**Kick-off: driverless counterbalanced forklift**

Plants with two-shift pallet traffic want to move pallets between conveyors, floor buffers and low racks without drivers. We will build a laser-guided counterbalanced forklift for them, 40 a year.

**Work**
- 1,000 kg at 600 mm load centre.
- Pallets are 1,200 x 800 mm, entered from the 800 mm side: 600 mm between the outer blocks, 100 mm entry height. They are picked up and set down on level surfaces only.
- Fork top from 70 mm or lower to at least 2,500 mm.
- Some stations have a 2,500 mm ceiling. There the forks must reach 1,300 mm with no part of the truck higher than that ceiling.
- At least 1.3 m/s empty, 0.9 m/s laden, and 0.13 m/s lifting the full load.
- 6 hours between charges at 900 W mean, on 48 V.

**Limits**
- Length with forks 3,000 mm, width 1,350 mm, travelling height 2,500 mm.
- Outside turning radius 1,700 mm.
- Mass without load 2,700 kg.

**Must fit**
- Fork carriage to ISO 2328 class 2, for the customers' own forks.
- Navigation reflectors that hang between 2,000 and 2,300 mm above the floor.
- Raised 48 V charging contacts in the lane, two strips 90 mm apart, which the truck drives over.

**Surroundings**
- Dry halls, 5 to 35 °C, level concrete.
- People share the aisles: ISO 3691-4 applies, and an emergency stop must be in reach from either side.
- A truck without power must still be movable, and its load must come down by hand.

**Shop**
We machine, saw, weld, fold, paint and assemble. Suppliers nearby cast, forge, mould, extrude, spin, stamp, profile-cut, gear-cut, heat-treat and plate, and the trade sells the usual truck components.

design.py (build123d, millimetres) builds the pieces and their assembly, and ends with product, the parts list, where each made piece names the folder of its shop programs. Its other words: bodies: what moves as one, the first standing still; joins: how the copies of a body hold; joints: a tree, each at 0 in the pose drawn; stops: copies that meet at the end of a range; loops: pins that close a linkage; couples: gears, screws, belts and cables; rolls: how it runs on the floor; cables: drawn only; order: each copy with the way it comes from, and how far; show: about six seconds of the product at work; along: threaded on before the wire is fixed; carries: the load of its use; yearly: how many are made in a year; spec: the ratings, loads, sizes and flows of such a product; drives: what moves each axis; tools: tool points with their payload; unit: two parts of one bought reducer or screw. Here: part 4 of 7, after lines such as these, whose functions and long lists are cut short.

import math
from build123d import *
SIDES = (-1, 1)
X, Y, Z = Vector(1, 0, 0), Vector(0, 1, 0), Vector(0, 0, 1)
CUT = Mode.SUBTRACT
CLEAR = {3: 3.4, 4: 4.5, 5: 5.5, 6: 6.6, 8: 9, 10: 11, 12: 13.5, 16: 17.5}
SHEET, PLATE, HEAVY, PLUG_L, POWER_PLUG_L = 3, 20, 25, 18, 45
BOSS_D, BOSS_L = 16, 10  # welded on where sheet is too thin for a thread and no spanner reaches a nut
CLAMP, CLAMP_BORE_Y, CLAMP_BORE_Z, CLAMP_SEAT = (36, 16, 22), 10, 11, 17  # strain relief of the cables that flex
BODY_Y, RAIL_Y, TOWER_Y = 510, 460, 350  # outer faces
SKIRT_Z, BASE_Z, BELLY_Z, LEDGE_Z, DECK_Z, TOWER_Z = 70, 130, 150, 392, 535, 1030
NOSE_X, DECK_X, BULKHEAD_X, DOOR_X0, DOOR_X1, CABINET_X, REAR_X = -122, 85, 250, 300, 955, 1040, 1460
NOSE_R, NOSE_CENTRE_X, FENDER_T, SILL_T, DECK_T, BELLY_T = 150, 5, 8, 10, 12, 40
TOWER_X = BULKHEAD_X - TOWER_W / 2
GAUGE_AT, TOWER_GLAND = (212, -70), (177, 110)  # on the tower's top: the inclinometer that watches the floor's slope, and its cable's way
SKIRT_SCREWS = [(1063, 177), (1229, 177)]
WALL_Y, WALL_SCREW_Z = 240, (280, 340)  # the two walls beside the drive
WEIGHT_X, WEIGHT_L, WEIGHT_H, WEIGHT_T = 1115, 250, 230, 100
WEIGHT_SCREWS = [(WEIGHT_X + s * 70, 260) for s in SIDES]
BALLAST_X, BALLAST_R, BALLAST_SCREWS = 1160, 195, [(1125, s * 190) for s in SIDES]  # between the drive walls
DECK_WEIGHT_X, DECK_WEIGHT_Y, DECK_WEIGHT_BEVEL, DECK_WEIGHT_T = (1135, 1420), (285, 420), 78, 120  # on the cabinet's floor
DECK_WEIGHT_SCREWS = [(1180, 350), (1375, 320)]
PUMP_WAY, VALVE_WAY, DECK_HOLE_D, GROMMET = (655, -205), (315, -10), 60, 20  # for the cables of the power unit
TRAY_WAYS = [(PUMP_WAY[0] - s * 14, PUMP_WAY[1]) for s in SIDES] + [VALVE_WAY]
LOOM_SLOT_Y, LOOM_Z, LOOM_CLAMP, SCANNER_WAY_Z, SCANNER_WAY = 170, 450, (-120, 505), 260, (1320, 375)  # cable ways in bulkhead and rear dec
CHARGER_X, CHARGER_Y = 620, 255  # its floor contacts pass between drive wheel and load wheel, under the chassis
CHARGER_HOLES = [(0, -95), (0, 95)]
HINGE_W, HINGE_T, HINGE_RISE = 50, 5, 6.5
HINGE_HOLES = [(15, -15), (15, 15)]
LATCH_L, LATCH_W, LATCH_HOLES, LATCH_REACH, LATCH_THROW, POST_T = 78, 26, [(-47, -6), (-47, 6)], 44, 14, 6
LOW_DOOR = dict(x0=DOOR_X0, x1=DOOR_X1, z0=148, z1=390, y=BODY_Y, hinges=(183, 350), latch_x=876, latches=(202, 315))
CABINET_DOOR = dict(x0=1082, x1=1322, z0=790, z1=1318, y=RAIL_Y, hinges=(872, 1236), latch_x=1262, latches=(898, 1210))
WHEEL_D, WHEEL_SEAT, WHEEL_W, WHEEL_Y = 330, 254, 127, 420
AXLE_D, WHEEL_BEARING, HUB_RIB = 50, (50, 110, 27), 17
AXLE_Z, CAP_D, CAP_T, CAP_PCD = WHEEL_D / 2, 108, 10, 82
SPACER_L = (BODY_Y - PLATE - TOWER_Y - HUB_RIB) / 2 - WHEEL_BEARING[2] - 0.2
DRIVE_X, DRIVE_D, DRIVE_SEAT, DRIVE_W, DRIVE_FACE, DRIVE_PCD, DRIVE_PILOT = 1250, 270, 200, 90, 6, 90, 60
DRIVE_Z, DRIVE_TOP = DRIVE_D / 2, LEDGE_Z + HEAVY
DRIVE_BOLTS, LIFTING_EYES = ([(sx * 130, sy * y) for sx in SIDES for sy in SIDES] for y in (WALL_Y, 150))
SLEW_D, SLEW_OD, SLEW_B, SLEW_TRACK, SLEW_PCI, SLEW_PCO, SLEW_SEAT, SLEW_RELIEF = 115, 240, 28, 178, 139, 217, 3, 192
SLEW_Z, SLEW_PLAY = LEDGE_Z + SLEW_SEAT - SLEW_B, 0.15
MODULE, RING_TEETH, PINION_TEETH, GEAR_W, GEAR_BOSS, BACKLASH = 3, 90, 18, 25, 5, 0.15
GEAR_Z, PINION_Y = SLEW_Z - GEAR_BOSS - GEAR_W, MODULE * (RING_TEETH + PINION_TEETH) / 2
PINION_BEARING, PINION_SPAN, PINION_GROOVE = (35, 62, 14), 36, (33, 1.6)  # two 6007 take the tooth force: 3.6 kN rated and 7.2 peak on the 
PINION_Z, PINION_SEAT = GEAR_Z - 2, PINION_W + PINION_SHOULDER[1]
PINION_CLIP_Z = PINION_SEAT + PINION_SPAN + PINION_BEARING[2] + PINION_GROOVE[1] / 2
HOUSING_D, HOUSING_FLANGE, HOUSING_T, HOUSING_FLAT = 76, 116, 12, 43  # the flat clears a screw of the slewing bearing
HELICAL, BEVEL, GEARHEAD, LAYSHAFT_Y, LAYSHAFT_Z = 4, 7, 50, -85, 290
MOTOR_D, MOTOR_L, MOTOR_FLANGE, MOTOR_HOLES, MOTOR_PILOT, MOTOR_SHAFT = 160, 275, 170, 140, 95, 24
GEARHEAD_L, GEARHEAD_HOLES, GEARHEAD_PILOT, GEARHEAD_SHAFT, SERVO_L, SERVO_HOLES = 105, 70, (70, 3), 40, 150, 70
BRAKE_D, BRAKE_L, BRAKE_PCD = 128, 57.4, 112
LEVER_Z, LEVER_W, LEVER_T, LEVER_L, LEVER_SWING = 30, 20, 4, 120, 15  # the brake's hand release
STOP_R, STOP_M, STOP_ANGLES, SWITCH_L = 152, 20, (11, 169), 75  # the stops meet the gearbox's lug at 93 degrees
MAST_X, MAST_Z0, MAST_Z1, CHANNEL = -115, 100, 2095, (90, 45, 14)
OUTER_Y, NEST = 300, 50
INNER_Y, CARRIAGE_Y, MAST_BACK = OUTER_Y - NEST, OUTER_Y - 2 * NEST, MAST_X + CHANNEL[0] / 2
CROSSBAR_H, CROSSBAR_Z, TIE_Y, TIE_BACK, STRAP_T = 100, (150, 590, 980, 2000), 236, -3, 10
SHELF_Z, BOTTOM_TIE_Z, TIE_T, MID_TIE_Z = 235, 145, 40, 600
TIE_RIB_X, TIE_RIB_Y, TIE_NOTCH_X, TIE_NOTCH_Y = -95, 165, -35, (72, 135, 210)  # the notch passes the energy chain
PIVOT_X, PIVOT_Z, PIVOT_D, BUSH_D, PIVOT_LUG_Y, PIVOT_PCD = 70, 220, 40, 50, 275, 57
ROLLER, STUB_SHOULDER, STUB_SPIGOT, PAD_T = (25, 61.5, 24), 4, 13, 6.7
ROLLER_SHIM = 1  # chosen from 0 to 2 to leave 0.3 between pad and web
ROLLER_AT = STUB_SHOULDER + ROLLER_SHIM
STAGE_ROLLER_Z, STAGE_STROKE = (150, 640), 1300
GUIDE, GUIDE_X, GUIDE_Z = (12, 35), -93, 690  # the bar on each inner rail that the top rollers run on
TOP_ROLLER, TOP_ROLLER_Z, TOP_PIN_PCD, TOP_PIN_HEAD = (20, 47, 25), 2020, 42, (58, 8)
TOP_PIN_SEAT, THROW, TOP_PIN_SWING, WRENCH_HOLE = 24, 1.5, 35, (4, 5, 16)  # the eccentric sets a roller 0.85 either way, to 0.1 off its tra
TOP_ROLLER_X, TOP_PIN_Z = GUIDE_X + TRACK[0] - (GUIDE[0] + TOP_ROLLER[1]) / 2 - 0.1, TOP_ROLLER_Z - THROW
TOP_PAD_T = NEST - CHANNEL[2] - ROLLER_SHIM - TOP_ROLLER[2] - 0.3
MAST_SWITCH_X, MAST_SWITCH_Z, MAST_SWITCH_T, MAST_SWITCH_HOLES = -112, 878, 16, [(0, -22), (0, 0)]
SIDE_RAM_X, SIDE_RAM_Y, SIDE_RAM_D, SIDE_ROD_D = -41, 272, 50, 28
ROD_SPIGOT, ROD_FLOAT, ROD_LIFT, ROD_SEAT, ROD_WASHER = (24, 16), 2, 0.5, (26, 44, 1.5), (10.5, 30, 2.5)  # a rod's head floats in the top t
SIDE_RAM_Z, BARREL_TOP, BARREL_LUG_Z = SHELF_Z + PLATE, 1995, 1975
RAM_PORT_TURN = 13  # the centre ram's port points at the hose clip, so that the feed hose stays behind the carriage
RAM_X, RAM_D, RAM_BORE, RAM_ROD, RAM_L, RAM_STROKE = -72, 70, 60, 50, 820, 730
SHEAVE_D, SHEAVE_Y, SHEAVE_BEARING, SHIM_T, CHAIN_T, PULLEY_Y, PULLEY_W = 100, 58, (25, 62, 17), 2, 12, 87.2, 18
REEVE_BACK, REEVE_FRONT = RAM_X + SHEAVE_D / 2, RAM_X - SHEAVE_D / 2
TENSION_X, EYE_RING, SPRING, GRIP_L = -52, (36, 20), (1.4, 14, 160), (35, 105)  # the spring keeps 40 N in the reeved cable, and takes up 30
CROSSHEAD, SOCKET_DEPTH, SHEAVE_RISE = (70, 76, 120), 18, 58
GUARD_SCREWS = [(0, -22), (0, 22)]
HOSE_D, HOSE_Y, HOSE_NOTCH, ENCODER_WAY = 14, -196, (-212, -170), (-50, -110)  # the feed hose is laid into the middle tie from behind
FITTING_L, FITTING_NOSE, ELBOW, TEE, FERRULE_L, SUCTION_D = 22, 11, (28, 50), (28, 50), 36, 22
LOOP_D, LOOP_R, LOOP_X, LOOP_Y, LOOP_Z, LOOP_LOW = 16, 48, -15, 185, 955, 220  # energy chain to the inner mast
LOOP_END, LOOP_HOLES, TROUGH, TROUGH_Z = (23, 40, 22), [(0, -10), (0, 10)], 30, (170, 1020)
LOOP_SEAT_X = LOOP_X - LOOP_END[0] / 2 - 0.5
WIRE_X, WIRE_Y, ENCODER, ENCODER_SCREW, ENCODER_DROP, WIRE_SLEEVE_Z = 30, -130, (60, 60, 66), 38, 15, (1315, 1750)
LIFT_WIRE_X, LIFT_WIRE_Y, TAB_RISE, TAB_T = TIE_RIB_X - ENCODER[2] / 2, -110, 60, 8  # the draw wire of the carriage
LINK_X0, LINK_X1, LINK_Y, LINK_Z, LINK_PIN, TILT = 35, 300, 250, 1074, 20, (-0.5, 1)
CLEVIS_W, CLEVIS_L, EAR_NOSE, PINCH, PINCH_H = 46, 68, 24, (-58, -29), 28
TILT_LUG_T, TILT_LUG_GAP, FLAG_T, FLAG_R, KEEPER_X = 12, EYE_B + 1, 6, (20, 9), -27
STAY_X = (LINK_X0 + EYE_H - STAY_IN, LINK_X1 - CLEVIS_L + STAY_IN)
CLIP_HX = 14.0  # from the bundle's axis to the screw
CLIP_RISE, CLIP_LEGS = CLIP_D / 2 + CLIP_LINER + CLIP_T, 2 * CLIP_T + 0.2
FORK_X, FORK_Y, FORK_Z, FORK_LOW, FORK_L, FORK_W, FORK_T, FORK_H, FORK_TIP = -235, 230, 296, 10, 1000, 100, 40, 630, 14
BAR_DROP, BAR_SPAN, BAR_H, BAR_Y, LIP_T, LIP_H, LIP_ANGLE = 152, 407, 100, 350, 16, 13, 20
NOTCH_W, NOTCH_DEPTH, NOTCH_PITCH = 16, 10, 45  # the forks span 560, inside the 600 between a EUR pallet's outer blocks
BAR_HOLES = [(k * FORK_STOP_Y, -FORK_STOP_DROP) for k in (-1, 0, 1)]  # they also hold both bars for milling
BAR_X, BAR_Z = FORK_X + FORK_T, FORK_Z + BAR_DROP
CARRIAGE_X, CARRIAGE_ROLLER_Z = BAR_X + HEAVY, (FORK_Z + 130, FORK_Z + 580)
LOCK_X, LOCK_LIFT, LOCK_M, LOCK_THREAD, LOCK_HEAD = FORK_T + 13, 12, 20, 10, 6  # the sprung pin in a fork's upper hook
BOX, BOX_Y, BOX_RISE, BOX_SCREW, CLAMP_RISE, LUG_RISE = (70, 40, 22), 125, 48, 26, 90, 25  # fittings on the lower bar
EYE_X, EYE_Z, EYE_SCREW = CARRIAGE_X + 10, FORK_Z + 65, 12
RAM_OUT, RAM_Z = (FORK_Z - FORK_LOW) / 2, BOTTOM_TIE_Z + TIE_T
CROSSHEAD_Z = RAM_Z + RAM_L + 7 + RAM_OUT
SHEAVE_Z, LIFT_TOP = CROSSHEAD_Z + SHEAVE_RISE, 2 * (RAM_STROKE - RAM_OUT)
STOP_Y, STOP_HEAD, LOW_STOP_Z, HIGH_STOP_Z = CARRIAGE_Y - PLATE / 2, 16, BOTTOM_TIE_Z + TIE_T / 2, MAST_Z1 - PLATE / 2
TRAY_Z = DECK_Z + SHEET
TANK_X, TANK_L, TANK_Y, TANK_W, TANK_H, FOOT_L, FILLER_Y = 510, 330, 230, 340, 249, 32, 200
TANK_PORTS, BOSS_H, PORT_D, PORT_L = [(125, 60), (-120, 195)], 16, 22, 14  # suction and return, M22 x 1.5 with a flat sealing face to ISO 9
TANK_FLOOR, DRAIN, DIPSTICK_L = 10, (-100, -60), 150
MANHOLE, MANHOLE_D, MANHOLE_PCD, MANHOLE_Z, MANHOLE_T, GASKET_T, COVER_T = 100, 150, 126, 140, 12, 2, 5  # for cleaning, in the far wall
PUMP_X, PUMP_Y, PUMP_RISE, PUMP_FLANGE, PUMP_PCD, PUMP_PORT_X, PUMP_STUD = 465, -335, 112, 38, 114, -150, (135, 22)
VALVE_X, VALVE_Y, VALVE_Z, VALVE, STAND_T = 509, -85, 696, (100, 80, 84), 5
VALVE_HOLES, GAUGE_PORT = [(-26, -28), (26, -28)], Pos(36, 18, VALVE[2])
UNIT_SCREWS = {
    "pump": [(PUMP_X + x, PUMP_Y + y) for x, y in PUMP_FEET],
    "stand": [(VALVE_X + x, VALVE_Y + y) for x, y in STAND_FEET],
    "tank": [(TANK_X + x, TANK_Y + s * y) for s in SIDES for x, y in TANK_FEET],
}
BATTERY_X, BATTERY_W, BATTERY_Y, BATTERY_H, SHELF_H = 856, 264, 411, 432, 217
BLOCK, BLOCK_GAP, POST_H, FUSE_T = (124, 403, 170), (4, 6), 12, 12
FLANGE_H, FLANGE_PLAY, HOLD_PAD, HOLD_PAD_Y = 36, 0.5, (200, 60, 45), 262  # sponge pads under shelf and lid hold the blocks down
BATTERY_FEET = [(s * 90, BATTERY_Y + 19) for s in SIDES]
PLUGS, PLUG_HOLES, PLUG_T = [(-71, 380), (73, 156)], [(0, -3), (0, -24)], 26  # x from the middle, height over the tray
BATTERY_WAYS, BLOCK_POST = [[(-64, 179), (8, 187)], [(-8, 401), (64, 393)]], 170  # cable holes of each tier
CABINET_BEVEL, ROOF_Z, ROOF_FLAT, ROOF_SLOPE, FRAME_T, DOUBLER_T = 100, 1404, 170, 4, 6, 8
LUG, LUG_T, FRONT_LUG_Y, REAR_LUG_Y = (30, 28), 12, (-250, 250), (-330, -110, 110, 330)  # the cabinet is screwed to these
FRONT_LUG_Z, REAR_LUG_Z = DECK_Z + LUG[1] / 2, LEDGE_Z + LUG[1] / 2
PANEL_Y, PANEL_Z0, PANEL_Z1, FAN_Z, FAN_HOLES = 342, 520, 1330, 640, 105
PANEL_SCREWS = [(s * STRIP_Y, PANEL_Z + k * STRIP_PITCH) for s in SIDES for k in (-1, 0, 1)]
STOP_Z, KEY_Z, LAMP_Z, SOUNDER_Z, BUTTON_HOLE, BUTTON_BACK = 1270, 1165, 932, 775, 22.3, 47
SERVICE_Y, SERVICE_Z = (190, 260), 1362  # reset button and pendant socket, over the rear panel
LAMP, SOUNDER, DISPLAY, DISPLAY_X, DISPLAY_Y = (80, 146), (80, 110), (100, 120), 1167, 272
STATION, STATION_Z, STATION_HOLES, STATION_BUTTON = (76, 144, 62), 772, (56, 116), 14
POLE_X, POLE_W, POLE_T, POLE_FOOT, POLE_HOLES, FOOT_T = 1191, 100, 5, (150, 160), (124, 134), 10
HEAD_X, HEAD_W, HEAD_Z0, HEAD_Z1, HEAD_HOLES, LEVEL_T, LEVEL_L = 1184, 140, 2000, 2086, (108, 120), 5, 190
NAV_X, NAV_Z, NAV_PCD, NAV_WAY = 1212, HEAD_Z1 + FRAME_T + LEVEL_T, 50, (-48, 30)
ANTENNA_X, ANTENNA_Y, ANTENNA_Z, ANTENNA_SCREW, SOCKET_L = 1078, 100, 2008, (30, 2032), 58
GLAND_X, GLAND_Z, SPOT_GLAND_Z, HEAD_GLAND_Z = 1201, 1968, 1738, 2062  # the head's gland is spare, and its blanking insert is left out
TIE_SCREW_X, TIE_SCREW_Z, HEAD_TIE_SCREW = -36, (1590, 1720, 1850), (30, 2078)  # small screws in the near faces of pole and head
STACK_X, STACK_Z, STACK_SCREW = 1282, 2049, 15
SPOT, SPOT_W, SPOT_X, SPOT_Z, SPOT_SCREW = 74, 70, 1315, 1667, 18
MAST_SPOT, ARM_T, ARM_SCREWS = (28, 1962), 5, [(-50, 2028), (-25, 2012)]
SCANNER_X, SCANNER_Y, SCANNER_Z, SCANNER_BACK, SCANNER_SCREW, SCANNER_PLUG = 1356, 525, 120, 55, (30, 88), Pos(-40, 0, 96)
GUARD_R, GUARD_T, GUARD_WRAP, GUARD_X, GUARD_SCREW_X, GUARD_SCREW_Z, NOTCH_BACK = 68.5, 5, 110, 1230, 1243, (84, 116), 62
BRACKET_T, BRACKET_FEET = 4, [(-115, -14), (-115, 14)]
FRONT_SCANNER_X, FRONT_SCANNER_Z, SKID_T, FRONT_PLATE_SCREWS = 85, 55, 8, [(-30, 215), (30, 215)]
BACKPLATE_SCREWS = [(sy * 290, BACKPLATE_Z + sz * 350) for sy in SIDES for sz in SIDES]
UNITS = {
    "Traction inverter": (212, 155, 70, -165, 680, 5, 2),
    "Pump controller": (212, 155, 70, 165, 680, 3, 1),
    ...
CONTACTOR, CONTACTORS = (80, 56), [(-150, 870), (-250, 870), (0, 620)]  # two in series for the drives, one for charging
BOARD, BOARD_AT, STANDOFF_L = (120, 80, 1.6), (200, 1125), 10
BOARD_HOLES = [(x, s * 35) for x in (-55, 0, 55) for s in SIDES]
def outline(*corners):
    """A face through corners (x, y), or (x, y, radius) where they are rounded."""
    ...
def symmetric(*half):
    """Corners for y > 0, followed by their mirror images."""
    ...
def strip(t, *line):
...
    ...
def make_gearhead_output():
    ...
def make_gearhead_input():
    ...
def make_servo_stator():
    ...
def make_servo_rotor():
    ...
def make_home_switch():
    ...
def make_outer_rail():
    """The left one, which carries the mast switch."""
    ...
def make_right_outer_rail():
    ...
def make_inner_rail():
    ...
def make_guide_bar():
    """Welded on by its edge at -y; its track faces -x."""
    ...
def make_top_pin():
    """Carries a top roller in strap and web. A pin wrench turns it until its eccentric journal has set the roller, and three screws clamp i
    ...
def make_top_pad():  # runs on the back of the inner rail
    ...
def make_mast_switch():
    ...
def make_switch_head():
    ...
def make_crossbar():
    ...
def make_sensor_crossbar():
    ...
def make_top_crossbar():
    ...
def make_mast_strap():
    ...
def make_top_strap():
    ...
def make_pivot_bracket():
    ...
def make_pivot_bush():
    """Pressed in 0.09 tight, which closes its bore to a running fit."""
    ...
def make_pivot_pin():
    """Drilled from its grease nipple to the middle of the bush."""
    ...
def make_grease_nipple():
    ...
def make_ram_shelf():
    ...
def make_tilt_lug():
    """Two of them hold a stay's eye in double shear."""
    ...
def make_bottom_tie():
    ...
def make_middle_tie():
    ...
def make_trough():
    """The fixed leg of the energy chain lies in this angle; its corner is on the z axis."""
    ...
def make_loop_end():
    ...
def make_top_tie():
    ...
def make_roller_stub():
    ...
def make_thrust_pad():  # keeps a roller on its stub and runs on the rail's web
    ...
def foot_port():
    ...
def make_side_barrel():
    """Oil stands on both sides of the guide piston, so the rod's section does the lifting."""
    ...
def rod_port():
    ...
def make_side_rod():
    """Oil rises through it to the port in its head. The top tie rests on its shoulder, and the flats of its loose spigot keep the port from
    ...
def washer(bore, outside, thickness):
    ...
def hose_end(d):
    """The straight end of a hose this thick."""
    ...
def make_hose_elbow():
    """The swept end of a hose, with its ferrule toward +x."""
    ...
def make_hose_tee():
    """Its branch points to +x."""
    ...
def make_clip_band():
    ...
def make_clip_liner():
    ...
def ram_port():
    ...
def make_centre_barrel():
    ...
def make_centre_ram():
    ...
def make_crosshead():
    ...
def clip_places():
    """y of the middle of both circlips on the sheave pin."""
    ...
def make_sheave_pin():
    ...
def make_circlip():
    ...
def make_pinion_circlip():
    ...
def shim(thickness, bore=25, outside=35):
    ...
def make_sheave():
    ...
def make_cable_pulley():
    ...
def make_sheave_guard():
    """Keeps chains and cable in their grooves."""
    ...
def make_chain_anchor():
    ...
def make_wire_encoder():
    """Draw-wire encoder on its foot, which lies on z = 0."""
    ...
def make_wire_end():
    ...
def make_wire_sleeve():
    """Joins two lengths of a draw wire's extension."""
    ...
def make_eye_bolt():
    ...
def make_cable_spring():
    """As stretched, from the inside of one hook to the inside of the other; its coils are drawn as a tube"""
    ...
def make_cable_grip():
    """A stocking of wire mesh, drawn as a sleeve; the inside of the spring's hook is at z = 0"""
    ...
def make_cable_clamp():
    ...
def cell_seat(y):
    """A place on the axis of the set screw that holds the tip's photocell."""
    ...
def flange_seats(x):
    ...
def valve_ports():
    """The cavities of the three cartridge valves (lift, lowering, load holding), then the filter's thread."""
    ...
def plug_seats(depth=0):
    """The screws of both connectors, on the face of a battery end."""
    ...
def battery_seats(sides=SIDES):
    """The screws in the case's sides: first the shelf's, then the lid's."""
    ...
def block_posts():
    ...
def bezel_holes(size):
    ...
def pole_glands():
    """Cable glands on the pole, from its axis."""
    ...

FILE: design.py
def make_stack_light():
    """It hangs from its wall bracket, which is centred on the origin."""
    wall = HEAD_X + HEAD_W / 2 - STACK_X
    with BuildPart() as stack:
        extrude(Plane.XZ * outline((wall, -13), (24, -13, 8), (24, 13, 8), (wall, 13)), 23, both=True)
        rod(24, -151, -13)
        for top, height in ((-29, 20), (-72, 14), (-108, 14), (-143, 8)):
            rod(43, top - height, top)
        drill(CLEAR[5], 24 - wall, [facing((24, s * STACK_SCREW, 0), X) for s in SIDES])
        drill(10, 8 - wall, [facing((24, s * STACK_SCREW, 0), X) for s in SIDES])
    return stack.part


def make_stack_lens():
    return sleeve(42, 24, 21)


def make_spot_bracket():
    reach, half = SPOT_X - POLE_X - POLE_W / 2, SPOT_W / 2 + BRACKET_T
    with BuildPart() as bracket:
        extrude(strip(BRACKET_T, (reach + 13, half), (0, half), (0, -half), (reach + 13, -half)), 13, both=True)
        drill(CLEAR[8], 2 * half, [facing((reach, half, 0), Y)])
        drill(CLEAR[5], BRACKET_T, [facing((BRACKET_T, s * SPOT_SCREW, 0), X) for s in SIDES])
    return bracket.part


def grommet(hole, bore, panel):
    with BuildPart() as rubber:
        lip, barb = hole / 2 + 2.5, hole / 2 + 0.8
        spin((bore / 2, 2), (lip, 2, 0.8), (lip, 0), (hole / 2, 0), (hole / 2, -panel), (barb, -panel), (hole / 2 - 0.5, -panel - 2), (bore / 2, -panel - 2))
    return rubber.part


def make_grommet():
    return grommet(GROMMET, 15, SHEET)


def make_head_grommet():
    return grommet(12, 8, LEVEL_T)


def make_gland():
    with BuildPart() as gland:
        with BuildSketch():
            RegularPolygon(7.5, 6, major_radius=False)
        extrude(amount=3.5)
        spin((0, -8), (6, -8), (6, 5.5), (8.3, 5.5), (8.3, 16), (6, 22), (0, 22))
        rod(6.5, -8, 22, CUT)
    return gland.part


# ---------------------------------------------------------------- screws and nuts


def screw(standard, d, length):
    """ISO 4762 cap, ISO 7380 button, ISO 10642 countersunk, ISO 4017 hexagon or ISO 4026 set screw."""
    head = {3: 5.5, 4: 7, 5: 8.5, 6: 10, 8: 13, 10: 16, 12: 18, 16: 24, 20: 30}[d] / 2
    shank = [(0, -length), (0.42 * d, -length), (d / 2, 0.08 * d - length)]
    top, profile = {
        "ISO4762": (d, [(d / 2, 0), (head, 0), (head, 0.9 * d), (head - 0.1 * d, d)]),
        "ISO7380": (0.55 * d, [(d / 2, 0), (0.88 * d, 0), (0.88 * d, 0.1 * d), (0.7 * d, 0.38 * d), (0.4 * d, 0.55 * d)]),
        "ISO10642": (0, [(d / 2, -0.62 * d), (1.12 * d, 0)]),
        "ISO4017": (0, [(d / 2, 0)]),
        "ISO4026": (0, [(d / 2, 0)]),
    }[standard]
    with BuildPart() as bolt:
        spin(*shank, *profile, (0, top))
        with BuildSketch(Plane.XY.offset(top)):
            RegularPolygon({"ISO4762": 0.4, "ISO4017": 0.75}.get(standard, 0.28) * d, 6, major_radius=False)
        if standard == "ISO4017":
            extrude(amount=0.625 * d)
        else:
            extrude(amount=-0.4 * d, mode=CUT)
    return bolt.part


def nut(d, flats, height):
    with BuildPart() as plain:
        hexagon(flats, 0, height)
        rod(d, 0, height, CUT)
    return plain.part


def lock_nut(d):
    """ISO 10511, with its nylon insert."""
    flats, steel, height = {4: (7, 3.2, 5), 5: (8, 4.7, 6.2), 8: (13, 6.8, 9.2)}[d]
    with BuildPart() as locked:
        add(nut(d, flats, steel))
        spin((d / 2, steel), (0.47 * flats, steel), (0.4 * flats, height), (d / 2, height))
    return locked.part


# ---------------------------------------------------------------- where things stand


def pair(x, y, z):
    return [Pos(x, s * y, z) for s in SIDES]


def outward(x, y, z):
    return [side_face(s, x, y, z) for s in SIDES]


def turned(x, y, z):
    """Two places, the right one turned half round about z."""
    return [Pos(x, -y, z), Pos(x, y, z) * Rot(0, 0, 180)]


def rolled(x, y, z):
    """Two places, the left one turned over about x."""
    return [Pos(x, -y, z) * Rot(180, 0, 0), Pos(x, y, z)]


def within(places, *inner):
    return [place * step for place in places for step in inner]


def lifted(places, *heights):
    return within(places, *[Pos(0, 0, z) for z in heights])


def seats(places, points, z=0):
    return [seat for place in places for seat in on(place, points, z)]


def upright_face(s, x, y, z):
    """A place on a side, looking outward, with y up."""
    return facing((x, s * y, z), Y * s, X * -s)


def behind(places, depth):
    """The places of nuts, that deep behind their screws' seats."""
    return within(places, facing((0, 0, -depth), -Z))


def copies(piece, places):
    return [place * piece for place in places]


DOORS = [(door, s) for door in (LOW_DOOR, CABINET_DOOR) for s in SIDES]
HINGES = [side_face(s, door["x0"] + 1, door["y"], z) for door, s in DOORS for z in door["hinges"]]
LATCHES = [side_face(s, door["latch_x"], door["y"], z) for door, s in DOORS for z in door["latches"]]
WHEELS, CAPS = outward(0, WHEEL_Y, AXLE_Z), outward(0, BODY_Y, AXLE_Z)
WHEEL_BEARINGS = lifted(WHEELS, -HUB_RIB / 2 - WHEEL_BEARING[2], HUB_RIB / 2)
FRONT_SCANNER = Pos(FRONT_SCANNER_X, 0, FRONT_SCANNER_Z) * Rot(0, 0, 180)
SCANNERS = [corner(-1, SCANNER_Z), corner(1, SCANNER_Z), FRONT_SCANNER]
LUGS = [facing((CABINET_X, y, FRONT_LUG_Z), X, Y) for y in FRONT_LUG_Y] + [facing((REAR_X - SHEET, y, REAR_LUG_Z), X, Y) for y in REAR_LUG_Y]
DRIVE, DRIVE_WHEEL, MOTOR = Pos(DRIVE_X, 0, 0), side_face(1, DRIVE_X, 0, DRIVE_Z), Pos(DRIVE_X, 0, DRIVE_TOP)
BRAKE, HOUSING, GEARHEAD_AT = MOTOR * Pos(0, 0, MOTOR_L), MOTOR * Pos(0, PINION_Y, 0), MOTOR * Pos(0, PINION_Y, HOUSING_T)
SERVO, KEYED = GEARHEAD_AT * Pos(0, 0, GEARHEAD_L), Rot(0, 0, -90)
PINION = Pos(DRIVE_X, PINION_Y, PINION_Z) * KEYED
PINION_BEARINGS = lifted([PINION], PINION_SEAT, PINION_SEAT + PINION_SPAN)
PIVOT_PINS = [facing((PIVOT_X, s * PIVOT_LUG_Y, PIVOT_Z), Y * -s, X) for s in SIDES]
STUBS = [side_face(s, MAST_X, y, z) for y, heights in ((INNER_Y, STAGE_ROLLER_Z), (CARRIAGE_Y, CARRIAGE_ROLLER_Z)) for s in SIDES for z in heights]
TOP_PINS, MAST_SWITCH = [upright_face(s, TOP_ROLLER_X, OUTER_Y + STRAP_T, TOP_PIN_Z) for s in SIDES], upright_face(-1, MAST_SWITCH_X, OUTER_Y, MAST_SWITCH_Z)
TOP_ROLLERS = seats(TOP_PINS, [(0, THROW)], -STRAP_T - CHANNEL[2] - ROLLER_SHIM - TOP_ROLLER[2])
SIDE_RAMS, SIDE_RODS = pair(SIDE_RAM_X, SIDE_RAM_Y, SIDE_RAM_Z), turned(SIDE_RAM_X, SIDE_RAM_Y, SIDE_RAM_Z)
CENTRE_RAM, CROSSHEAD_AT = Pos(RAM_X, 0, RAM_Z) * Rot(0, 0, RAM_PORT_TURN), Pos(RAM_X, 0, CROSSHEAD_Z)

RAM_PORTS = [SIDE_RODS[0] * rod_port(), CENTRE_RAM * ram_port(), *within(SIDE_RAMS, foot_port())]
NOSES = [place.position for place in lifted(RAM_PORTS, FITTING_L)]
HOSE_CLIP, ROD_ENDS = facing((TIE_NOTCH_X, HOSE_Y, MID_TIE_Z + TIE_T / 2), X, Y), pair(SIDE_RAM_X, SIDE_RAM_Y, MAST_Z1 + ROD_LIFT)
EYE_BOLT = Pos(TENSION_X, PULLEY_Y, MID_TIE_Z + TIE_T)
RING_CENTRE = EYE_BOLT.position + Z * EYE_RING[0] / 2
TENSIONER = Pos(RING_CENTRE) * Rot(0, Z.get_angle(Vector(REEVE_BACK, PULLEY_Y, SHEAVE_Z) - RING_CENTRE), 0) * Pos(0, 0, EYE_RING[1] / 2)
GRIP = TENSIONER * Pos(0, 0, SPRING[2])
SHEAVE_AXIS = side_face(1, RAM_X, 0, SHEAVE_Z)
SHEAVES = lifted([SHEAVE_AXIS], -SHEAVE_Y, SHEAVE_Y)
SHEAVE_BEARINGS = lifted(SHEAVES, -SHIM_T / 2 - SHEAVE_BEARING[2], SHIM_T / 2)
SHIM_Y = (CROSSHEAD[1] + SHIM_T) / 2
CHAIN_LUG_Z, WIRE_TAB = BAR_Z + LUG_RISE, Pos(LIFT_WIRE_X, LIFT_WIRE_Y, BAR_Z + TAB_RISE)
ANCHORS = pair(RAM_X + SHEAVE_D / 2, SHEAVE_Y, MID_TIE_Z + TIE_T) + pair(RAM_X - SHEAVE_D / 2, SHEAVE_Y, CHAIN_LUG_Z + HEAVY)
ANCHOR_NUTS = [seat for anchor, t in zip(ANCHORS, (TIE_T, TIE_T, HEAVY, HEAVY)) for seat in lifted([anchor], 0, -t - 10.8)]
WIRE_ENDS = [facing((WIRE_X, WIRE_Y, MAST_Z1 - PLATE), -Z), facing(WIRE_TAB.position, -Z)]
CLAMP_LUG = Pos(REEVE_FRONT - CLAMP_BORE_Z, PULLEY_Y + CLAMP_BORE_Y, BAR_Z + CLAMP_RISE)
CLAMPS = [facing((BULKHEAD_X, *LOOM_CLAMP), -X, Y), facing(CLAMP_LUG.position, X, Y)]
LOOP_ENDS = [facing((-SHEET, LOOP_Y, LOOP_Z), -X, -Y), facing((LOOP_SEAT_X, LOOP_Y - 2 * LOOP_R, MID_TIE_Z + TIE_T / 2), X, Y)]
ENCODERS = [facing((PLATE, WIRE_Y, CROSSBAR_Z[1] - ENCODER_DROP), X, -Z), facing((TIE_RIB_X, LIFT_WIRE_Y, BOTTOM_TIE_Z + TIE_T / 2), -X, Z)]
INCLINOMETER, PHOTOCELL = Pos(*GAUGE_AT, TOWER_Z + DECK_T), facing((EYE_X, 0, EYE_Z), -X, -Y)
JUNCTIONS = [facing((PLATE, 0, CROSSBAR_Z[1]), X, Y), facing((CARRIAGE_X, BOX_Y, BAR_Z + BOX_RISE), X, Y)]
LINKS, FORKS = pair(LINK_X1, LINK_Y, LINK_Z), pair(FORK_X, FORK_Y, FORK_Z)
FORK_PINS, FORK_CLEAR = seats(FORKS, [(LOCK_X, 0)], BAR_DROP + BAR_SPAN - NOTCH_DEPTH), (FORK_W + STOP_HEAD) / 2
EYES, FLAGS = within(pair(LINK_X0, LINK_Y, LINK_Z), Rot(0, -90, 0)), outward(LINK_X0, LINK_Y + TILT_LUG_GAP / 2 + TILT_LUG_T + FLAG_T, LINK_Z)
STAYS = [facing((STAY_X[0], s * LINK_Y, LINK_Z), X, Z) for s in SIDES]
CLEVIS_PINS = [facing((LINK_X1, s * (LINK_Y - CLEVIS_W / 2), LINK_Z), Y * -s, X) for s in SIDES]
ARM_Y = OUTER_Y + STRAP_T
SPOTS = [Pos(SPOT_X, 0, SPOT_Z) * Rot(0, -45, 0), Pos(MAST_SPOT[0], -ARM_Y - ARM_T - SPOT_W / 2, MAST_SPOT[1]) * Rot(0, -40, 0)]
TANK, PUMP, VALVES = Pos(TANK_X, TANK_Y, TRAY_Z), Pos(PUMP_X, PUMP_Y, TRAY_Z), Pos(VALVE_X, VALVE_Y, VALVE_Z)
PORTS = [TANK * side_face(-1, x, TANK_W / 2, z) for x, z in TANK_PORTS] + [Pos(TANK_X, FILLER_Y, TRAY_Z + TANK_H + SHEET)]
PORTS += [TANK * facing((*DRAIN, TANK_FLOOR), -Z), *behind(PORTS[:1], SHEET)]  # the drain, and the strainer's seat inside
SUCTION_END, RETURN_END, RAM_END = *lifted(PORTS[:2], BOSS_H + FITTING_L), RAM_PORTS[1] * Pos(0, 0, FITTING_L)
ELBOWS, TEE_AT = [facing(NOSES[0], Y, -Z), facing(NOSES[3], X, -Y), facing(RETURN_END.position, -Y, -Z)], facing(NOSES[2], X, Y)
MANHOLE_AT, COVER_AT = TANK * side_face(1, 0, TANK_W / 2, MANHOLE_Z), MANHOLE_T + 0.85 * GASKET_T
*COILS, FILTER = within([VALVES], *valve_ports())
BATTERY = Pos(BATTERY_X, 0, TRAY_Z)
BLOCKS = [BATTERY * Pos(x, y, z) for z in (SHEET, SHELF_H) for x, y in grid(BLOCK[0] + BLOCK_GAP[0], BLOCK[1] + BLOCK_GAP[1])]
POSTS, POSITIVE = within(BLOCKS, *block_posts()), (4, 8)
FUSES, PLAIN_POSTS = [POSTS[k] for k in POSITIVE], [post for k, post in enumerate(POSTS) if k not in POSITIVE]
HOLD_PADS = within([BATTERY], *pair(0, HOLD_PAD_Y, SHELF_H - SHEET), *pair(0, HOLD_PAD_Y, BATTERY_H - SHEET))
PLUG_PLACES = [BATTERY * side_face(-1, x, BATTERY_Y + SHEET + BOSS_L, z) for x, z in PLUGS]
GROMMETS = on(Pos(), TRAY_WAYS, TRAY_Z) + [BATTERY * side_face(-1, x, BATTERY_Y + SHEET, z) for ways in BATTERY_WAYS for x, z in ways]
STATIONS = [upright_face(s, TOWER_X, TOWER_Y, STATION_Z) for s in SIDES]
BUTTONS = seats(STATIONS, [(0, STATION_BUTTON)], STATION[2]) + [bevel_face(s, z) for z in (STOP_Z, KEY_Z) for s in SIDES]
SERVICE = [facing((REAR_X, y, SERVICE_Z), X) for y in SERVICE_Y]
LAMPS, SOUNDERS, DISPLAYS = [bevel_face(s, LAMP_Z) for s in SIDES], [bevel_face(s, SOUNDER_Z) for s in SIDES], [roof_face(s) for s in SIDES]
FAN, UNIT_AT = facing((REAR_X, 0, FAN_Z), -X, Y), {name: backplate(*size[3:5]) for name, size in UNITS.items()}
STANDOFFS = on(backplate(*BOARD_AT), BOARD_HOLES)
GLANDS = within([Pos(POLE_X, 0, 0)], *pole_glands()) + [facing((HEAD_X - HEAD_W / 2, 0, HEAD_GLAND_Z), -X)]
ANTENNAS, STACK = pair(ANTENNA_X, ANTENNA_Y, ANTENNA_Z), Pos(STACK_X, 0, STACK_Z)
SCREW_BOSSES = [
    *[facing((CABINET_X + SHEET, y, z), X) for y, z in BACKPLATE_SCREWS],
    *behind(within([BATTERY], *battery_seats()), 2 * SHEET + FLANGE_PLAY), *within([BATTERY], *plug_seats()),
]

# Standard, thread, length and seats. Screws in tapped holes go in with thread locker, which is not drawn
SCREWS = {
    "Weight screw": ("ISO4762", 16, 220, [side_face(s, x, WALL_Y + PLATE / 2 + 2 * WEIGHT_T, z) for s in SIDES for x, z in WEIGHT_SCREWS]
        + on(Pos(), BALLAST_SCREWS, BASE_Z + 2 * WEIGHT_T)),
    "Deck weight screw": ("ISO4762", 16, 260, on(Pos(), symmetric(*DECK_WEIGHT_SCREWS), LEDGE_Z + 2 * DECK_WEIGHT_T)),
    "Axle screw": ("ISO10642", 12, 30, lifted(CAPS, CAP_T)),
    "Cap screw": ("ISO10642", 8, 25, seats(CAPS, ring(CAP_PCD, 4), CAP_T)),
    "Wheel screw": ("ISO4762", 12, 35, on(DRIVE_WHEEL, ring(DRIVE_PCD, 5), DRIVE_FACE + PLATE)),
    "Inner ring screw": ("ISO4762", 8, 60, on(DRIVE, ring(SLEW_PCI, 12), SLEW_Z + SLEW_B - 9)),
    "Outer ring screw": ("ISO4762", 8, 40, on(MOTOR, ring(SLEW_PCO, 12))),
    "Steering stop": ("ISO4017", STOP_M, 70, on(MOTOR, [ring(2 * STOP_R, 1, a)[0] for a in STOP_ANGLES])),
    "Motor screw": ("ISO4762", 10, 30, on(MOTOR, grid(MOTOR_HOLES, MOTOR_HOLES), 14)),
    "Brake screw": ("ISO4762", 6, 70, on(BRAKE, ring(BRAKE_PCD, 3, 90), BRAKE_L)),
    "Gearhead screw": ("ISO4762", 6, 35, on(GEARHEAD_AT, grid(GEARHEAD_HOLES, GEARHEAD_HOLES), 10)),
    "Servo screw": ("ISO4762", 5, 16, on(SERVO, ring(SERVO_HOLES, 4, 45), 8)),
    "Drive bolt": ("ISO4762", 16, 45, on(MOTOR, DRIVE_BOLTS)),
    "Scanner screw": ("ISO4762", 5, 12, within(SCANNERS[:2], *scanner_seats(BRACKET_T))),
    "Front scanner screw": ("ISO4762", 5, 16, within([FRONT_SCANNER], *scanner_seats(SKID_T))),
    "Bracket screw": ("ISO4762", 6, 16, seats([corner(s, BASE_Z) for s in SIDES], BRACKET_FEET, BRACKET_T)),
    "Skid screw": ("ISO4762", 6, 20, [facing((BULKHEAD_X - SKID_T, y, z), -X) for y, z in FRONT_PLATE_SCREWS]),
    "Guard screw": ("ISO7380", 5, 16, [side_face(s, GUARD_SCREW_X, BODY_Y, z) for s in SIDES for z in GUARD_SCREW_Z]),
    "Skirt screw": ("ISO7380", 6, 16, [side_face(s, x, BODY_Y, z) for s in SIDES
        for x, z in SKIRT_SCREWS] + [facing((REAR_X, s * WALL_Y, z), X) for s in SIDES for z in WALL_SCREW_Z] + recess_seats()),
    "Collector screw": ("ISO4762", 10, 30, [facing((CHARGER_X + x, CHARGER_Y + y, BELLY_Z - 12), -Z) for x, y in CHARGER_HOLES]),
    "Pad screw": ("ISO10642", 6, 16, lifted(STUBS, ROLLER_AT + ROLLER[2] + PAD_T - 1)),
    "Barrel foot screw": ("ISO4762", 12, 40, [facing((SIDE_RAM_X, s * SIDE_RAM_Y, SHELF_Z), -Z) for s in SIDES]),
    "Barrel lug screw": ("ISO4762", 10, 35, [facing((PLATE, s * SIDE_RAM_Y, BARREL_LUG_Z), X) for s in SIDES]),
    "Rod screw": ("ISO7380", 10, 20, lifted(ROD_ENDS, ROD_WASHER[2])),
    "Clip screw": ("ISO4762", 5, 12, on(HOSE_CLIP, [(CLIP_HX, 0)], CLIP_LEGS)),
    "Keeper screw": ("ISO4762", 6, 16, seats(FLAGS, [(KEEPER_X, 0)])),
    "Pinch screw": ("ISO4762", 8, 40, seats(LINKS, [PINCH], PINCH_H / 2)),
    "Top pin screw": ("ISO4762", 6, 16, seats(TOP_PINS, ring(TOP_PIN_PCD, 3, 90), TOP_PIN_HEAD[1])),
    "Switch screw": ("ISO4762", 4, 25, on(MAST_SWITCH, MAST_SWITCH_HOLES, MAST_SWITCH_T)),
    "Loop screw": ("ISO10642", 5, 16, seats(LOOP_ENDS, LOOP_HOLES, 4)),
    "Fork stop": ("ISO4762", 10, 20, [facing((BAR_X, y, BAR_Z + BAR_SPAN + z), -X) for y, z in BAR_HOLES]),
    "Cell screw": ("ISO4026", 4, 25, within(FORKS, cell_seat(29))),
    "Carriage stop": ("ISO4762", 10, 16, [facing((MAST_BACK, s * STOP_Y, z), -X) for z in (LOW_STOP_Z, HIGH_STOP_Z) for s in SIDES]),
    "Ram screw": ("ISO4762", 16, 60, [facing((RAM_X, 0, BOTTOM_TIE_Z), -Z)]),
    "Crosshead screw": ("ISO4026", 8, 10, [facing((RAM_X - CROSSHEAD[0] / 2, 0, CROSSHEAD_Z + SOCKET_DEPTH / 2), -X)]),
    "Sheave guard screw": ("ISO4762", 6, 12, on(CROSSHEAD_AT, GUARD_SCREWS, CROSSHEAD[2] + SHEET)),
    "Encoder screw": ("ISO4762", 5, 16, seats(ENCODERS, [(0, s * ENCODER_SCREW) for s in SIDES], 4)),
    "Sensor screw": ("ISO4762", 5, 35, seats(JUNCTIONS, [(s * BOX_SCREW, 0) for s in SIDES], BOX[2])),
    "Gauge screw": ("ISO4762", 5, 30, on(INCLINOMETER, [(s * BOX_SCREW, 0) for s in SIDES], BOX[2])),
    "Clamp screw": ("ISO4762", 5, 25, lifted(CLAMPS, CLAMP_SEAT)),
    "Photocell screw": ("ISO4762", 4, 25, on(PHOTOCELL, [(s * EYE_SCREW, 0) for s in SIDES], 16)),
    "Pivot screw": ("ISO4762", 6, 20, seats(PIVOT_PINS, ring(PIVOT_PCD, 3), 8)),
    "Arm screw": ("ISO4762", 6, 12, [side_face(-1, x, ARM_Y + ARM_T, z) for x, z in ARM_SCREWS]),
    "Spotlight screw": ("ISO7380", 8, 16, outward(SPOT_X, SPOT_W / 2 + BRACKET_T, SPOT_Z) + [facing((MAST_SPOT[0], -ARM_Y, MAST_SPOT[1]), Y)]),
    "Flange screw": ("ISO4762", 6, 50, within([PUMP], *flange_seats(-PUMP_FLANGE))),
    "Pump screw": ("ISO4762", 8, 25, on(Pos(), UNIT_SCREWS["pump"], TRAY_Z + 8)),
    "Stand screw": ("ISO4762", 8, 20, on(Pos(), UNIT_SCREWS["stand"], TRAY_Z + STAND_T)),
    "Tank screw": ("ISO4762", 8, 20, on(Pos(), UNIT_SCREWS["tank"], TRAY_Z + SHEET)),
    "Cover screw": ("ISO4762", 6, 16, on(MANHOLE_AT, ring(MANHOLE_PCD, 6), COVER_AT + COVER_T)),
    "Valve screw": ("ISO4762", 8, 100, on(VALVES, VALVE_HOLES, VALVE[2])),
    "Battery screw": ("ISO4762", 10, 20, [BATTERY * Pos(x, s * y, SHEET) for s in SIDES for x, y in BATTERY_FEET]),
    "Case screw": ("ISO7380", 6, 16, within([BATTERY], *battery_seats())),
    "Plug screw": ("ISO7380", 6, 35, seats(PLUG_PLACES, PLUG_HOLES, PLUG_T)),
    "Post screw": ("ISO4762", 8, 10, PLAIN_POSTS),
    "Fuse screw": ("ISO4762", 8, 20, lifted(FUSES, FUSE_T)),
    "Box screw": ("ISO4762", 4, 40, seats(STATIONS, grid(*STATION_HOLES), 30)),
    "Hinge screw": ("ISO10642", 5, 16, seats(HINGES, [(-x, y) for x, y in HINGE_HOLES], HINGE_T)),
    "Door screw": ("ISO10642", 5, 16, seats(HINGES, HINGE_HOLES, HINGE_T)),
    "Latch screw": ("ISO4762", 3, 5, within(LATCHES, *[facing((x, y, -SHEET - 2), -Z) for x, y in LATCH_HOLES])),
    "Cabinet screw": ("ISO7380", 8, 16, lifted(LUGS, SHEET)),
    "Panel screw": ("ISO7380", 6, 16, [facing((REAR_X + SHEET, y, z), X) for y, z in PANEL_SCREWS]),
    "Fan screw": ("ISO7380", 4, 35, behind(on(FAN, grid(FAN_HOLES, FAN_HOLES)), SHEET)),
    "Bezel screw": ("ISO7380", 4, 8, seats(LAMPS, bezel_holes(LAMP), 3.5) + seats(SOUNDERS, bezel_holes(SOUNDER), 3.5)),
    "Display screw": ("ISO7380", 4, 20, seats(DISPLAYS, bezel_holes(DISPLAY), 9.5)),
    "Backplate screw": ("ISO4762", 6, 16, [backplate(y, z) for y, z in BACKPLATE_SCREWS]),
    "Unit screw": ("ISO4762", 5, 12, [seat for name, size in UNITS.items()
        for seat in on(UNIT_AT[name], unit_holes(*size[:2]), 5)] + seats([backplate(*p) for p in CONTACTORS], ears(CONTACTOR[0]), 5)),
    "Board screw": ("ISO4762", 3, 6, lifted(STANDOFFS, STANDOFF_L + BOARD[2])),
    "Pole screw": ("ISO7380", 8, 25, on(Pos(), grid(*POLE_HOLES, POLE_X), ROOF_Z + FOOT_T)),
    "Levelling screw": ("ISO7380", 5, 12, on(Pos(), grid(*HEAD_HOLES, HEAD_X), NAV_Z)),
    "Navigation screw": ("ISO4762", 5, 12, [facing((NAV_X + x, y, NAV_Z - LEVEL_T), -Z) for x, y in ring(NAV_PCD, 3)]),
    "Head screw": ("ISO7380", 5, 10, [facing((HEAD_X - HEAD_W / 2 - BRACKET_T, s * ANTENNA_SCREW[0], ANTENNA_SCREW[1]), -X)
        for s in SIDES] + [facing((POLE_X + POLE_W / 2 + BRACKET_T, s * SPOT_SCREW, SPOT_Z), X) for s in SIDES]),
    "Stack screw": ("ISO4762", 5, 25, [facing((HEAD_X + HEAD_W / 2 + 16, s * STACK_SCREW, STACK_Z), X) for s in SIDES]),
    "Tie screw": ("ISO7380", 4, 8, [side_face(-1, POLE_X + TIE_SCREW_X, POLE_W / 2, z) for z in TIE_SCREW_Z]
        + [side_face(-1, HEAD_X + HEAD_TIE_SCREW[0], HEAD_W / 2, HEAD_TIE_SCREW[1])]),
}
LOCK_NUTS = {  # thread and places
    "Pinch nut": (8, behind(SCREWS["Pinch screw"][3], PINCH_H)),
    "Valve nut": (8, behind(SCREWS["Valve screw"][3], VALVE[2] + STAND_T)),
    "Door nut": (5, behind(SCREWS["Door screw"][3], HINGE_T + SHEET)),
    "Hinge nut": (5, behind(SCREWS["Hinge screw"][3][8:], HINGE_T + SHEET)),
    "Bezel nut": (4, behind(SCREWS["Display screw"][3], 9.5 + SHEET)),
    "Fan nut": (4, on(FAN, grid(FAN_HOLES, FAN_HOLES), 25)),
}


def screws(name):
    return copies(screw(*SCREWS[name][:3]), SCREWS[name][3])


def lock_nuts(name):
    return copies(lock_nut(LOCK_NUTS[name][0]), LOCK_NUTS[name][1])


if __name__ == "__main__":
    assembly = Compound(children=[
        Pos(0, 0, BELLY_Z) * make_belly_plate(),  # Belly plate-1
        Pos(BULKHEAD_X, 0, 0) * make_front_bulkhead(),  # Front bulkhead-1
        Pos(DOOR_X1, 0, BASE_Z) * make_rear_bulkhead(),  # Rear bulkhead-1
        Pos(0, 0, SKIRT_Z) * make_rear_base(),  # Rear base-1
        *copies(make_drive_wall(), pair(0, WALL_Y, 0)),  # Drive wall
        *copies(make_skirt_tab(), pair(0, BODY_Y - SHEET - PLATE / 2, 0)),  # Skirt tab
        Pos(0, 0, LEDGE_Z - HEAVY) * make_rear_deck(),  # Rear deck-1
        *copies(make_pivot_lug(), pair(PIVOT_X, PIVOT_LUG_Y + PLATE / 2, PIVOT_Z)),  # Pivot lug
        *copies(make_upright(), pair(0, TOWER_Y - PLATE / 2, 0)),  # Upright
        *copies(make_fender(), pair(0, (BODY_Y - PLATE + TOWER_Y) / 2, 0)),  # Fender
        *copies(make_cheek(), pair(0, BODY_Y - PLATE / 2, 0)),  # Cheek
        *copies(make_side_rail(), pair(0, RAIL_Y - PLATE / 2, 0)),  # Side rail
        *copies(make_sill(), rolled(0, RAIL_Y, LEDGE_Z - SILL_T / 2)),  # Sill
        *copies(make_low_post(), outward(LOW_DOOR["latch_x"] + LATCH_REACH, BODY_Y - SHEET, (LEDGE_Z - SILL_T + BELLY_Z + BELLY_T) / 2)),  # Low post
        Pos(0, 0, DECK_Z - DECK_T) * make_deck(),  # Deck-1
        Pos(BULKHEAD_X, 0, TOWER_Z) * make_tower_web(),  # Tower web-1
        Pos(TOWER_X, 0, TOWER_Z) * make_tower_top(),  # Tower top-1
        *copies(make_tilt_ear(), LINKS),  # Tilt ear
        *copies(make_cabinet_lug(), LUGS),  # Cabinet lug
        *copies(make_long_counterweight(), pair(0, WALL_Y + (PLATE + WEIGHT_T) / 2, 0)),  # Long counterweight
        *copies(make_counterweight(), pair(0, WALL_Y + (PLATE + 3 * WEIGHT_T) / 2, 0)),  # Counterweight
        *copies(make_ballast_block(), lifted([Pos()], BASE_Z, BASE_Z + WEIGHT_T)),  # Ballast block
        *copies(make_deck_weight(), [p for k in (0.5, 1.5) for p in rolled(0, 0, LEDGE_Z + k * DECK_WEIGHT_T)]),  # Deck weight
        *copies(make_side_skirt(), pair(0, BODY_Y - SHEET / 2, 0)),  # Side skirt
        Pos() * make_rear_skirt(),  # Rear skirt-1
        Pos() * make_recess_wall(),  # Recess wall-1
        *copies(make_scanner_guard(), rolled(0, 0, (BASE_Z + SKIRT_Z) / 2)),  # Scanner guard
        *copies(make_scanner_bracket(), SCANNERS[:2]),  # Scanner bracket
        Pos() * make_scanner_plate(),  # Scanner plate-1
        *copies(make_safety_scanner(), SCANNERS),  # Safety scanner
        *copies(make_scanner_hood(), SCANNERS),  # Scanner hood
        *copies(make_scanner_display(), SCANNERS),  # Scanner display
        Pos(CHARGER_X, CHARGER_Y, BELLY_Z) * make_charging_collector(),  # Charging collector-1
        *copies(make_collector_shoe(), within([Pos(CHARGER_X, CHARGER_Y, BELLY_Z)], *pair(0, 45, -75))),  # Collector shoe
        *copies(make_low_door(), pair(0, BODY_Y - SHEET / 2, 0)),  # Low door
        *copies(make_cabinet_door(), pair(0, RAIL_Y - SHEET / 2, 0)),  # Cabinet door
        *copies(make_hinge_fixed_leaf(), HINGES),  # Hinge fixed leaf
        *copies(make_hinge_door_leaf(), HINGES),  # Hinge door leaf
        *copies(make_latch_case(), LATCHES),  # Latch case
        *copies(make_latch_bolt(), LATCHES),  # Latch bolt
        *copies(make_load_hub(), WHEELS),  # Load hub
        *copies(make_load_tyre(), WHEELS),  # Load tyre
        *copies(bearing_ring(WHEEL_BEARING, outer=True), WHEEL_BEARINGS),  # Wheel bearing outer ring
        *copies(bearing_ring(WHEEL_BEARING, outer=False), WHEEL_BEARINGS),  # Wheel bearing inner ring
        *copies(make_bearing_spacer(), lifted(WHEELS, -HUB_RIB / 2)),  # Bearing spacer
        *copies(make_axle_spacer(), lifted(WHEELS, -HUB_RIB / 2 - WHEEL_BEARING[2] - SPACER_L, HUB_RIB / 2 + WHEEL_BEARING[2])),  # Axle spacer
        *copies(make_axle(), CAPS),  # Axle
        *copies(make_axle_cap(), CAPS),  # Axle cap
        DRIVE * Pos(0, 0, LEDGE_Z) * make_drive_plate(),  # Drive plate-1
        DRIVE * Pos(0, 0, SLEW_Z) * make_slew_outer_ring(),  # Slewing outer ring-1
        DRIVE * Pos(0, 0, SLEW_Z) * make_slew_inner_ring(),  # Slewing inner ring-1
        DRIVE * Pos(0, 0, GEAR_Z) * make_ring_gear(),  # Ring gear-1
        DRIVE * make_gearbox_case(),  # Gearbox case-1
        DRIVE * make_gearbox_input(),  # Gearbox input-1
        DRIVE * Pos(0, LAYSHAFT_Y, 0) * make_gearbox_layshaft(),  # Gearbox layshaft-1
        DRIVE_WHEEL * make_gearbox_output(),  # Gearbox output-1
        DRIVE_WHEEL * make_drive_hub(),  # Drive hub-1
        DRIVE_WHEEL * make_drive_tyre(),  # Drive tyre-1

        MOTOR * make_traction_stator(),  # Traction stator-1
        MOTOR * make_traction_rotor(),  # Traction rotor-1
        MOTOR * make_traction_encoder(),  # Traction encoder-1
        BRAKE * make_brake_body(),  # Brake body-1
        BRAKE * make_brake_disc(),  # Brake disc-1
        BRAKE * Pos(0, 0, LEVER_Z) * make_brake_lever(),  # Brake lever-1
        PINION * make_steering_pinion(),  # Steering pinion-1
        HOUSING * make_pinion_housing(),  # Pinion housing-1
        *copies(bearing_ring(PINION_BEARING, outer=True), PINION_BEARINGS),  # Pinion bearing outer ring
        *copies(bearing_ring(PINION_BEARING, outer=False), PINION_BEARINGS),  # Pinion bearing inner ring
        PINION * Pos(0, 0, PINION_CLIP_Z) * make_pinion_circlip(),  # Pinion circlip-1
        GEARHEAD_AT * make_gearhead_case(),  # Gearhead case-1
        GEARHEAD_AT * KEYED * make_gearhead_output(),  # Gearhead output-1
        GEARHEAD_AT * make_gearhead_input(),  # Gearhead input-1
        SERVO * make_servo_stator(),  # Steering stator-1
        SERVO * make_servo_rotor(),  # Steering rotor-1
        DRIVE * Pos(0, -STOP_R, GEAR_Z + GEAR_W + 2) * make_home_switch(),  # Home switch-1
        *copies(nut(12, 18, 6), [MOTOR * Pos(0, -STOP_R, z) for z in (0, -HEAVY - 6)]),  # Switch nut
        Pos(MAST_X, -OUTER_Y, 0) * make_outer_rail(),  # Outer rail-1
        Pos(MAST_X, OUTER_Y, 0) * Rot(0, 0, 180) * make_right_outer_rail(),  # Right outer rail-1
        *copies(make_pivot_bracket(), pair(0, OUTER_Y + HEAVY / 2, 0)),  # Pivot bracket
        *copies(make_ram_shelf(), rolled(0, SIDE_RAM_Y, SHELF_Z + PLATE / 2)),  # Ram shelf
        *copies(make_crossbar(), [Pos(0, 0, z) for z in CROSSBAR_Z[::2]]),  # Crossbar
        Pos(0, 0, CROSSBAR_Z[1]) * make_sensor_crossbar(),  # Sensor crossbar-1
        Pos(0, 0, CROSSBAR_Z[3]) * make_top_crossbar(),  # Top crossbar-1
        *copies(make_mast_strap(), [p for z in CROSSBAR_Z[1:3] for p in pair(0, OUTER_Y + STRAP_T / 2, z)]),  # Mast strap
        *copies(make_top_strap(), pair(0, OUTER_Y + STRAP_T / 2, CROSSBAR_Z[3])),  # Top strap
        *copies(make_tilt_lug(), within(pair(0, LINK_Y, 0), *pair(0, (TILT_LUG_GAP + TILT_LUG_T) / 2, 0))),  # Tilt lug
        Pos(0, LOOP_Y + TROUGH / 2, 0) * Rot(0, 0, 180) * make_trough(),  # Trough-1
        *copies(make_loop_end(), LOOP_ENDS),  # Loop end
        *copies(make_top_pin(), TOP_PINS),  # Top pin
        *copies(shim(ROLLER_SHIM, TOP_ROLLER[0], 28), lifted(TOP_ROLLERS, TOP_ROLLER[2] + ROLLER_SHIM / 2)),  # Top shim
        *copies(bearing_ring(TOP_ROLLER, outer=False), TOP_ROLLERS),  # Top roller inner ring
        *copies(bearing_ring(TOP_ROLLER, outer=True), TOP_ROLLERS),  # Top roller
        *copies(make_top_pad(), lifted(TOP_ROLLERS, -TOP_PAD_T)),  # Top pad
        MAST_SWITCH * make_mast_switch(),  # Mast switch-1
        MAST_SWITCH * make_switch_head(),  # Switch head-1
        *copies(make_pivot_bush(), outward(PIVOT_X, OUTER_Y + HEAVY, PIVOT_Z)),  # Pivot bush
        *copies(make_pivot_pin(), PIVOT_PINS),  # Pivot pin
        *copies(make_grease_nipple(), lifted(PIVOT_PINS, 8)),  # Grease nipple
        *copies(make_side_barrel(), SIDE_RAMS),  # Side barrel
        *copies(make_side_rod(), SIDE_RODS),  # Side rod
        *copies(washer(*ROD_SEAT), pair(SIDE_RAM_X, SIDE_RAM_Y, MAST_Z1 - PLATE - ROD_SEAT[2])),  # Rod seat
        *copies(washer(*ROD_WASHER), ROD_ENDS),  # Rod washer
        *copies(make_hose_elbow(), ELBOWS),  # Hose elbow
        RAM_END * hose_end(HOSE_D),  # Hose end-1
        SUCTION_END * hose_end(SUCTION_D),  # Suction end-1
        TEE_AT * make_hose_tee(),  # Hose tee-1
        HOSE_CLIP * make_clip_band(),  # Hose clip-1
        HOSE_CLIP * make_clip_liner(),  # Clip liner-1
        *copies(make_inner_rail(), turned(MAST_X, INNER_Y, 0)),  # Inner rail
        *copies(make_guide_bar(), rolled(GUIDE_X, INNER_Y + GUIDE[1] / 2, (GUIDE_Z + MAST_Z1) / 2)),  # Guide bar
        Pos(0, 0, BOTTOM_TIE_Z) * make_bottom_tie(),  # Bottom tie-1
        Pos(0, 0, MID_TIE_Z) * make_middle_tie(),  # Middle tie-1
        Pos(0, 0, MAST_Z1) * make_top_tie(),  # Top tie-1
        *copies(make_roller_stub(), STUBS),  # Roller stub
        *copies(shim(ROLLER_SHIM), lifted(STUBS, ROLLER_AT - ROLLER_SHIM / 2)),  # Roller shim
        *copies(bearing_ring(ROLLER, outer=False), lifted(STUBS, ROLLER_AT)),  # Roller inner ring
        *copies(bearing_ring(ROLLER, outer=True), lifted(STUBS, ROLLER_AT)),  # Roller
        *copies(make_thrust_pad(), lifted(STUBS, ROLLER_AT + ROLLER[2])),  # Thrust pad
        CENTRE_RAM * make_centre_barrel(),  # Centre barrel-1
        Pos(RAM_X, 0, RAM_Z + RAM_OUT) * make_centre_ram(),  # Centre ram-1
        CROSSHEAD_AT * make_crosshead(),  # Crosshead-1
        SHEAVE_AXIS * make_sheave_pin(),  # Sheave pin-1
        *copies(make_sheave(), SHEAVES),  # Sheave
        *copies(bearing_ring(SHEAVE_BEARING, outer=True), SHEAVE_BEARINGS),  # Sheave bearing outer ring
        *copies(bearing_ring(SHEAVE_BEARING, outer=False), SHEAVE_BEARINGS),  # Sheave bearing inner ring
        *copies(shim(SHIM_T), SHEAVES + lifted([SHEAVE_AXIS], -SHIM_Y, SHIM_Y, 2 * SHEAVE_Y - SHIM_Y)),  # Shim
        SHEAVE_AXIS * Pos(0, 0, PULLEY_Y) * make_cable_pulley(),  # Cable pulley-1
        *copies(make_circlip(), lifted([SHEAVE_AXIS], *clip_places())),  # Circlip
        CROSSHEAD_AT * Pos(0, 0, CROSSHEAD[2]) * make_sheave_guard(),  # Sheave guard-1
        *copies(make_chain_anchor(), ANCHORS),  # Chain anchor
        *copies(nut(12, 18, 10.8), ANCHOR_NUTS),  # Anchor nut
        *copies(make_wire_encoder(), ENCODERS),  # Wire encoder
        *copies(make_wire_end(), WIRE_ENDS),  # Wire end
        *copies(make_wire_sleeve(), [Pos(WIRE_X, WIRE_Y, z) for z in WIRE_SLEEVE_Z]),  # Wire sleeve
        EYE_BOLT * make_eye_bolt(),  # Eye bolt-1
        TENSIONER * make_cable_spring(),  # Cable spring-1
        GRIP * make_cable_grip(),  # Cable grip-1
        *copies(make_cable_clamp(), CLAMPS),  # Cable clamp
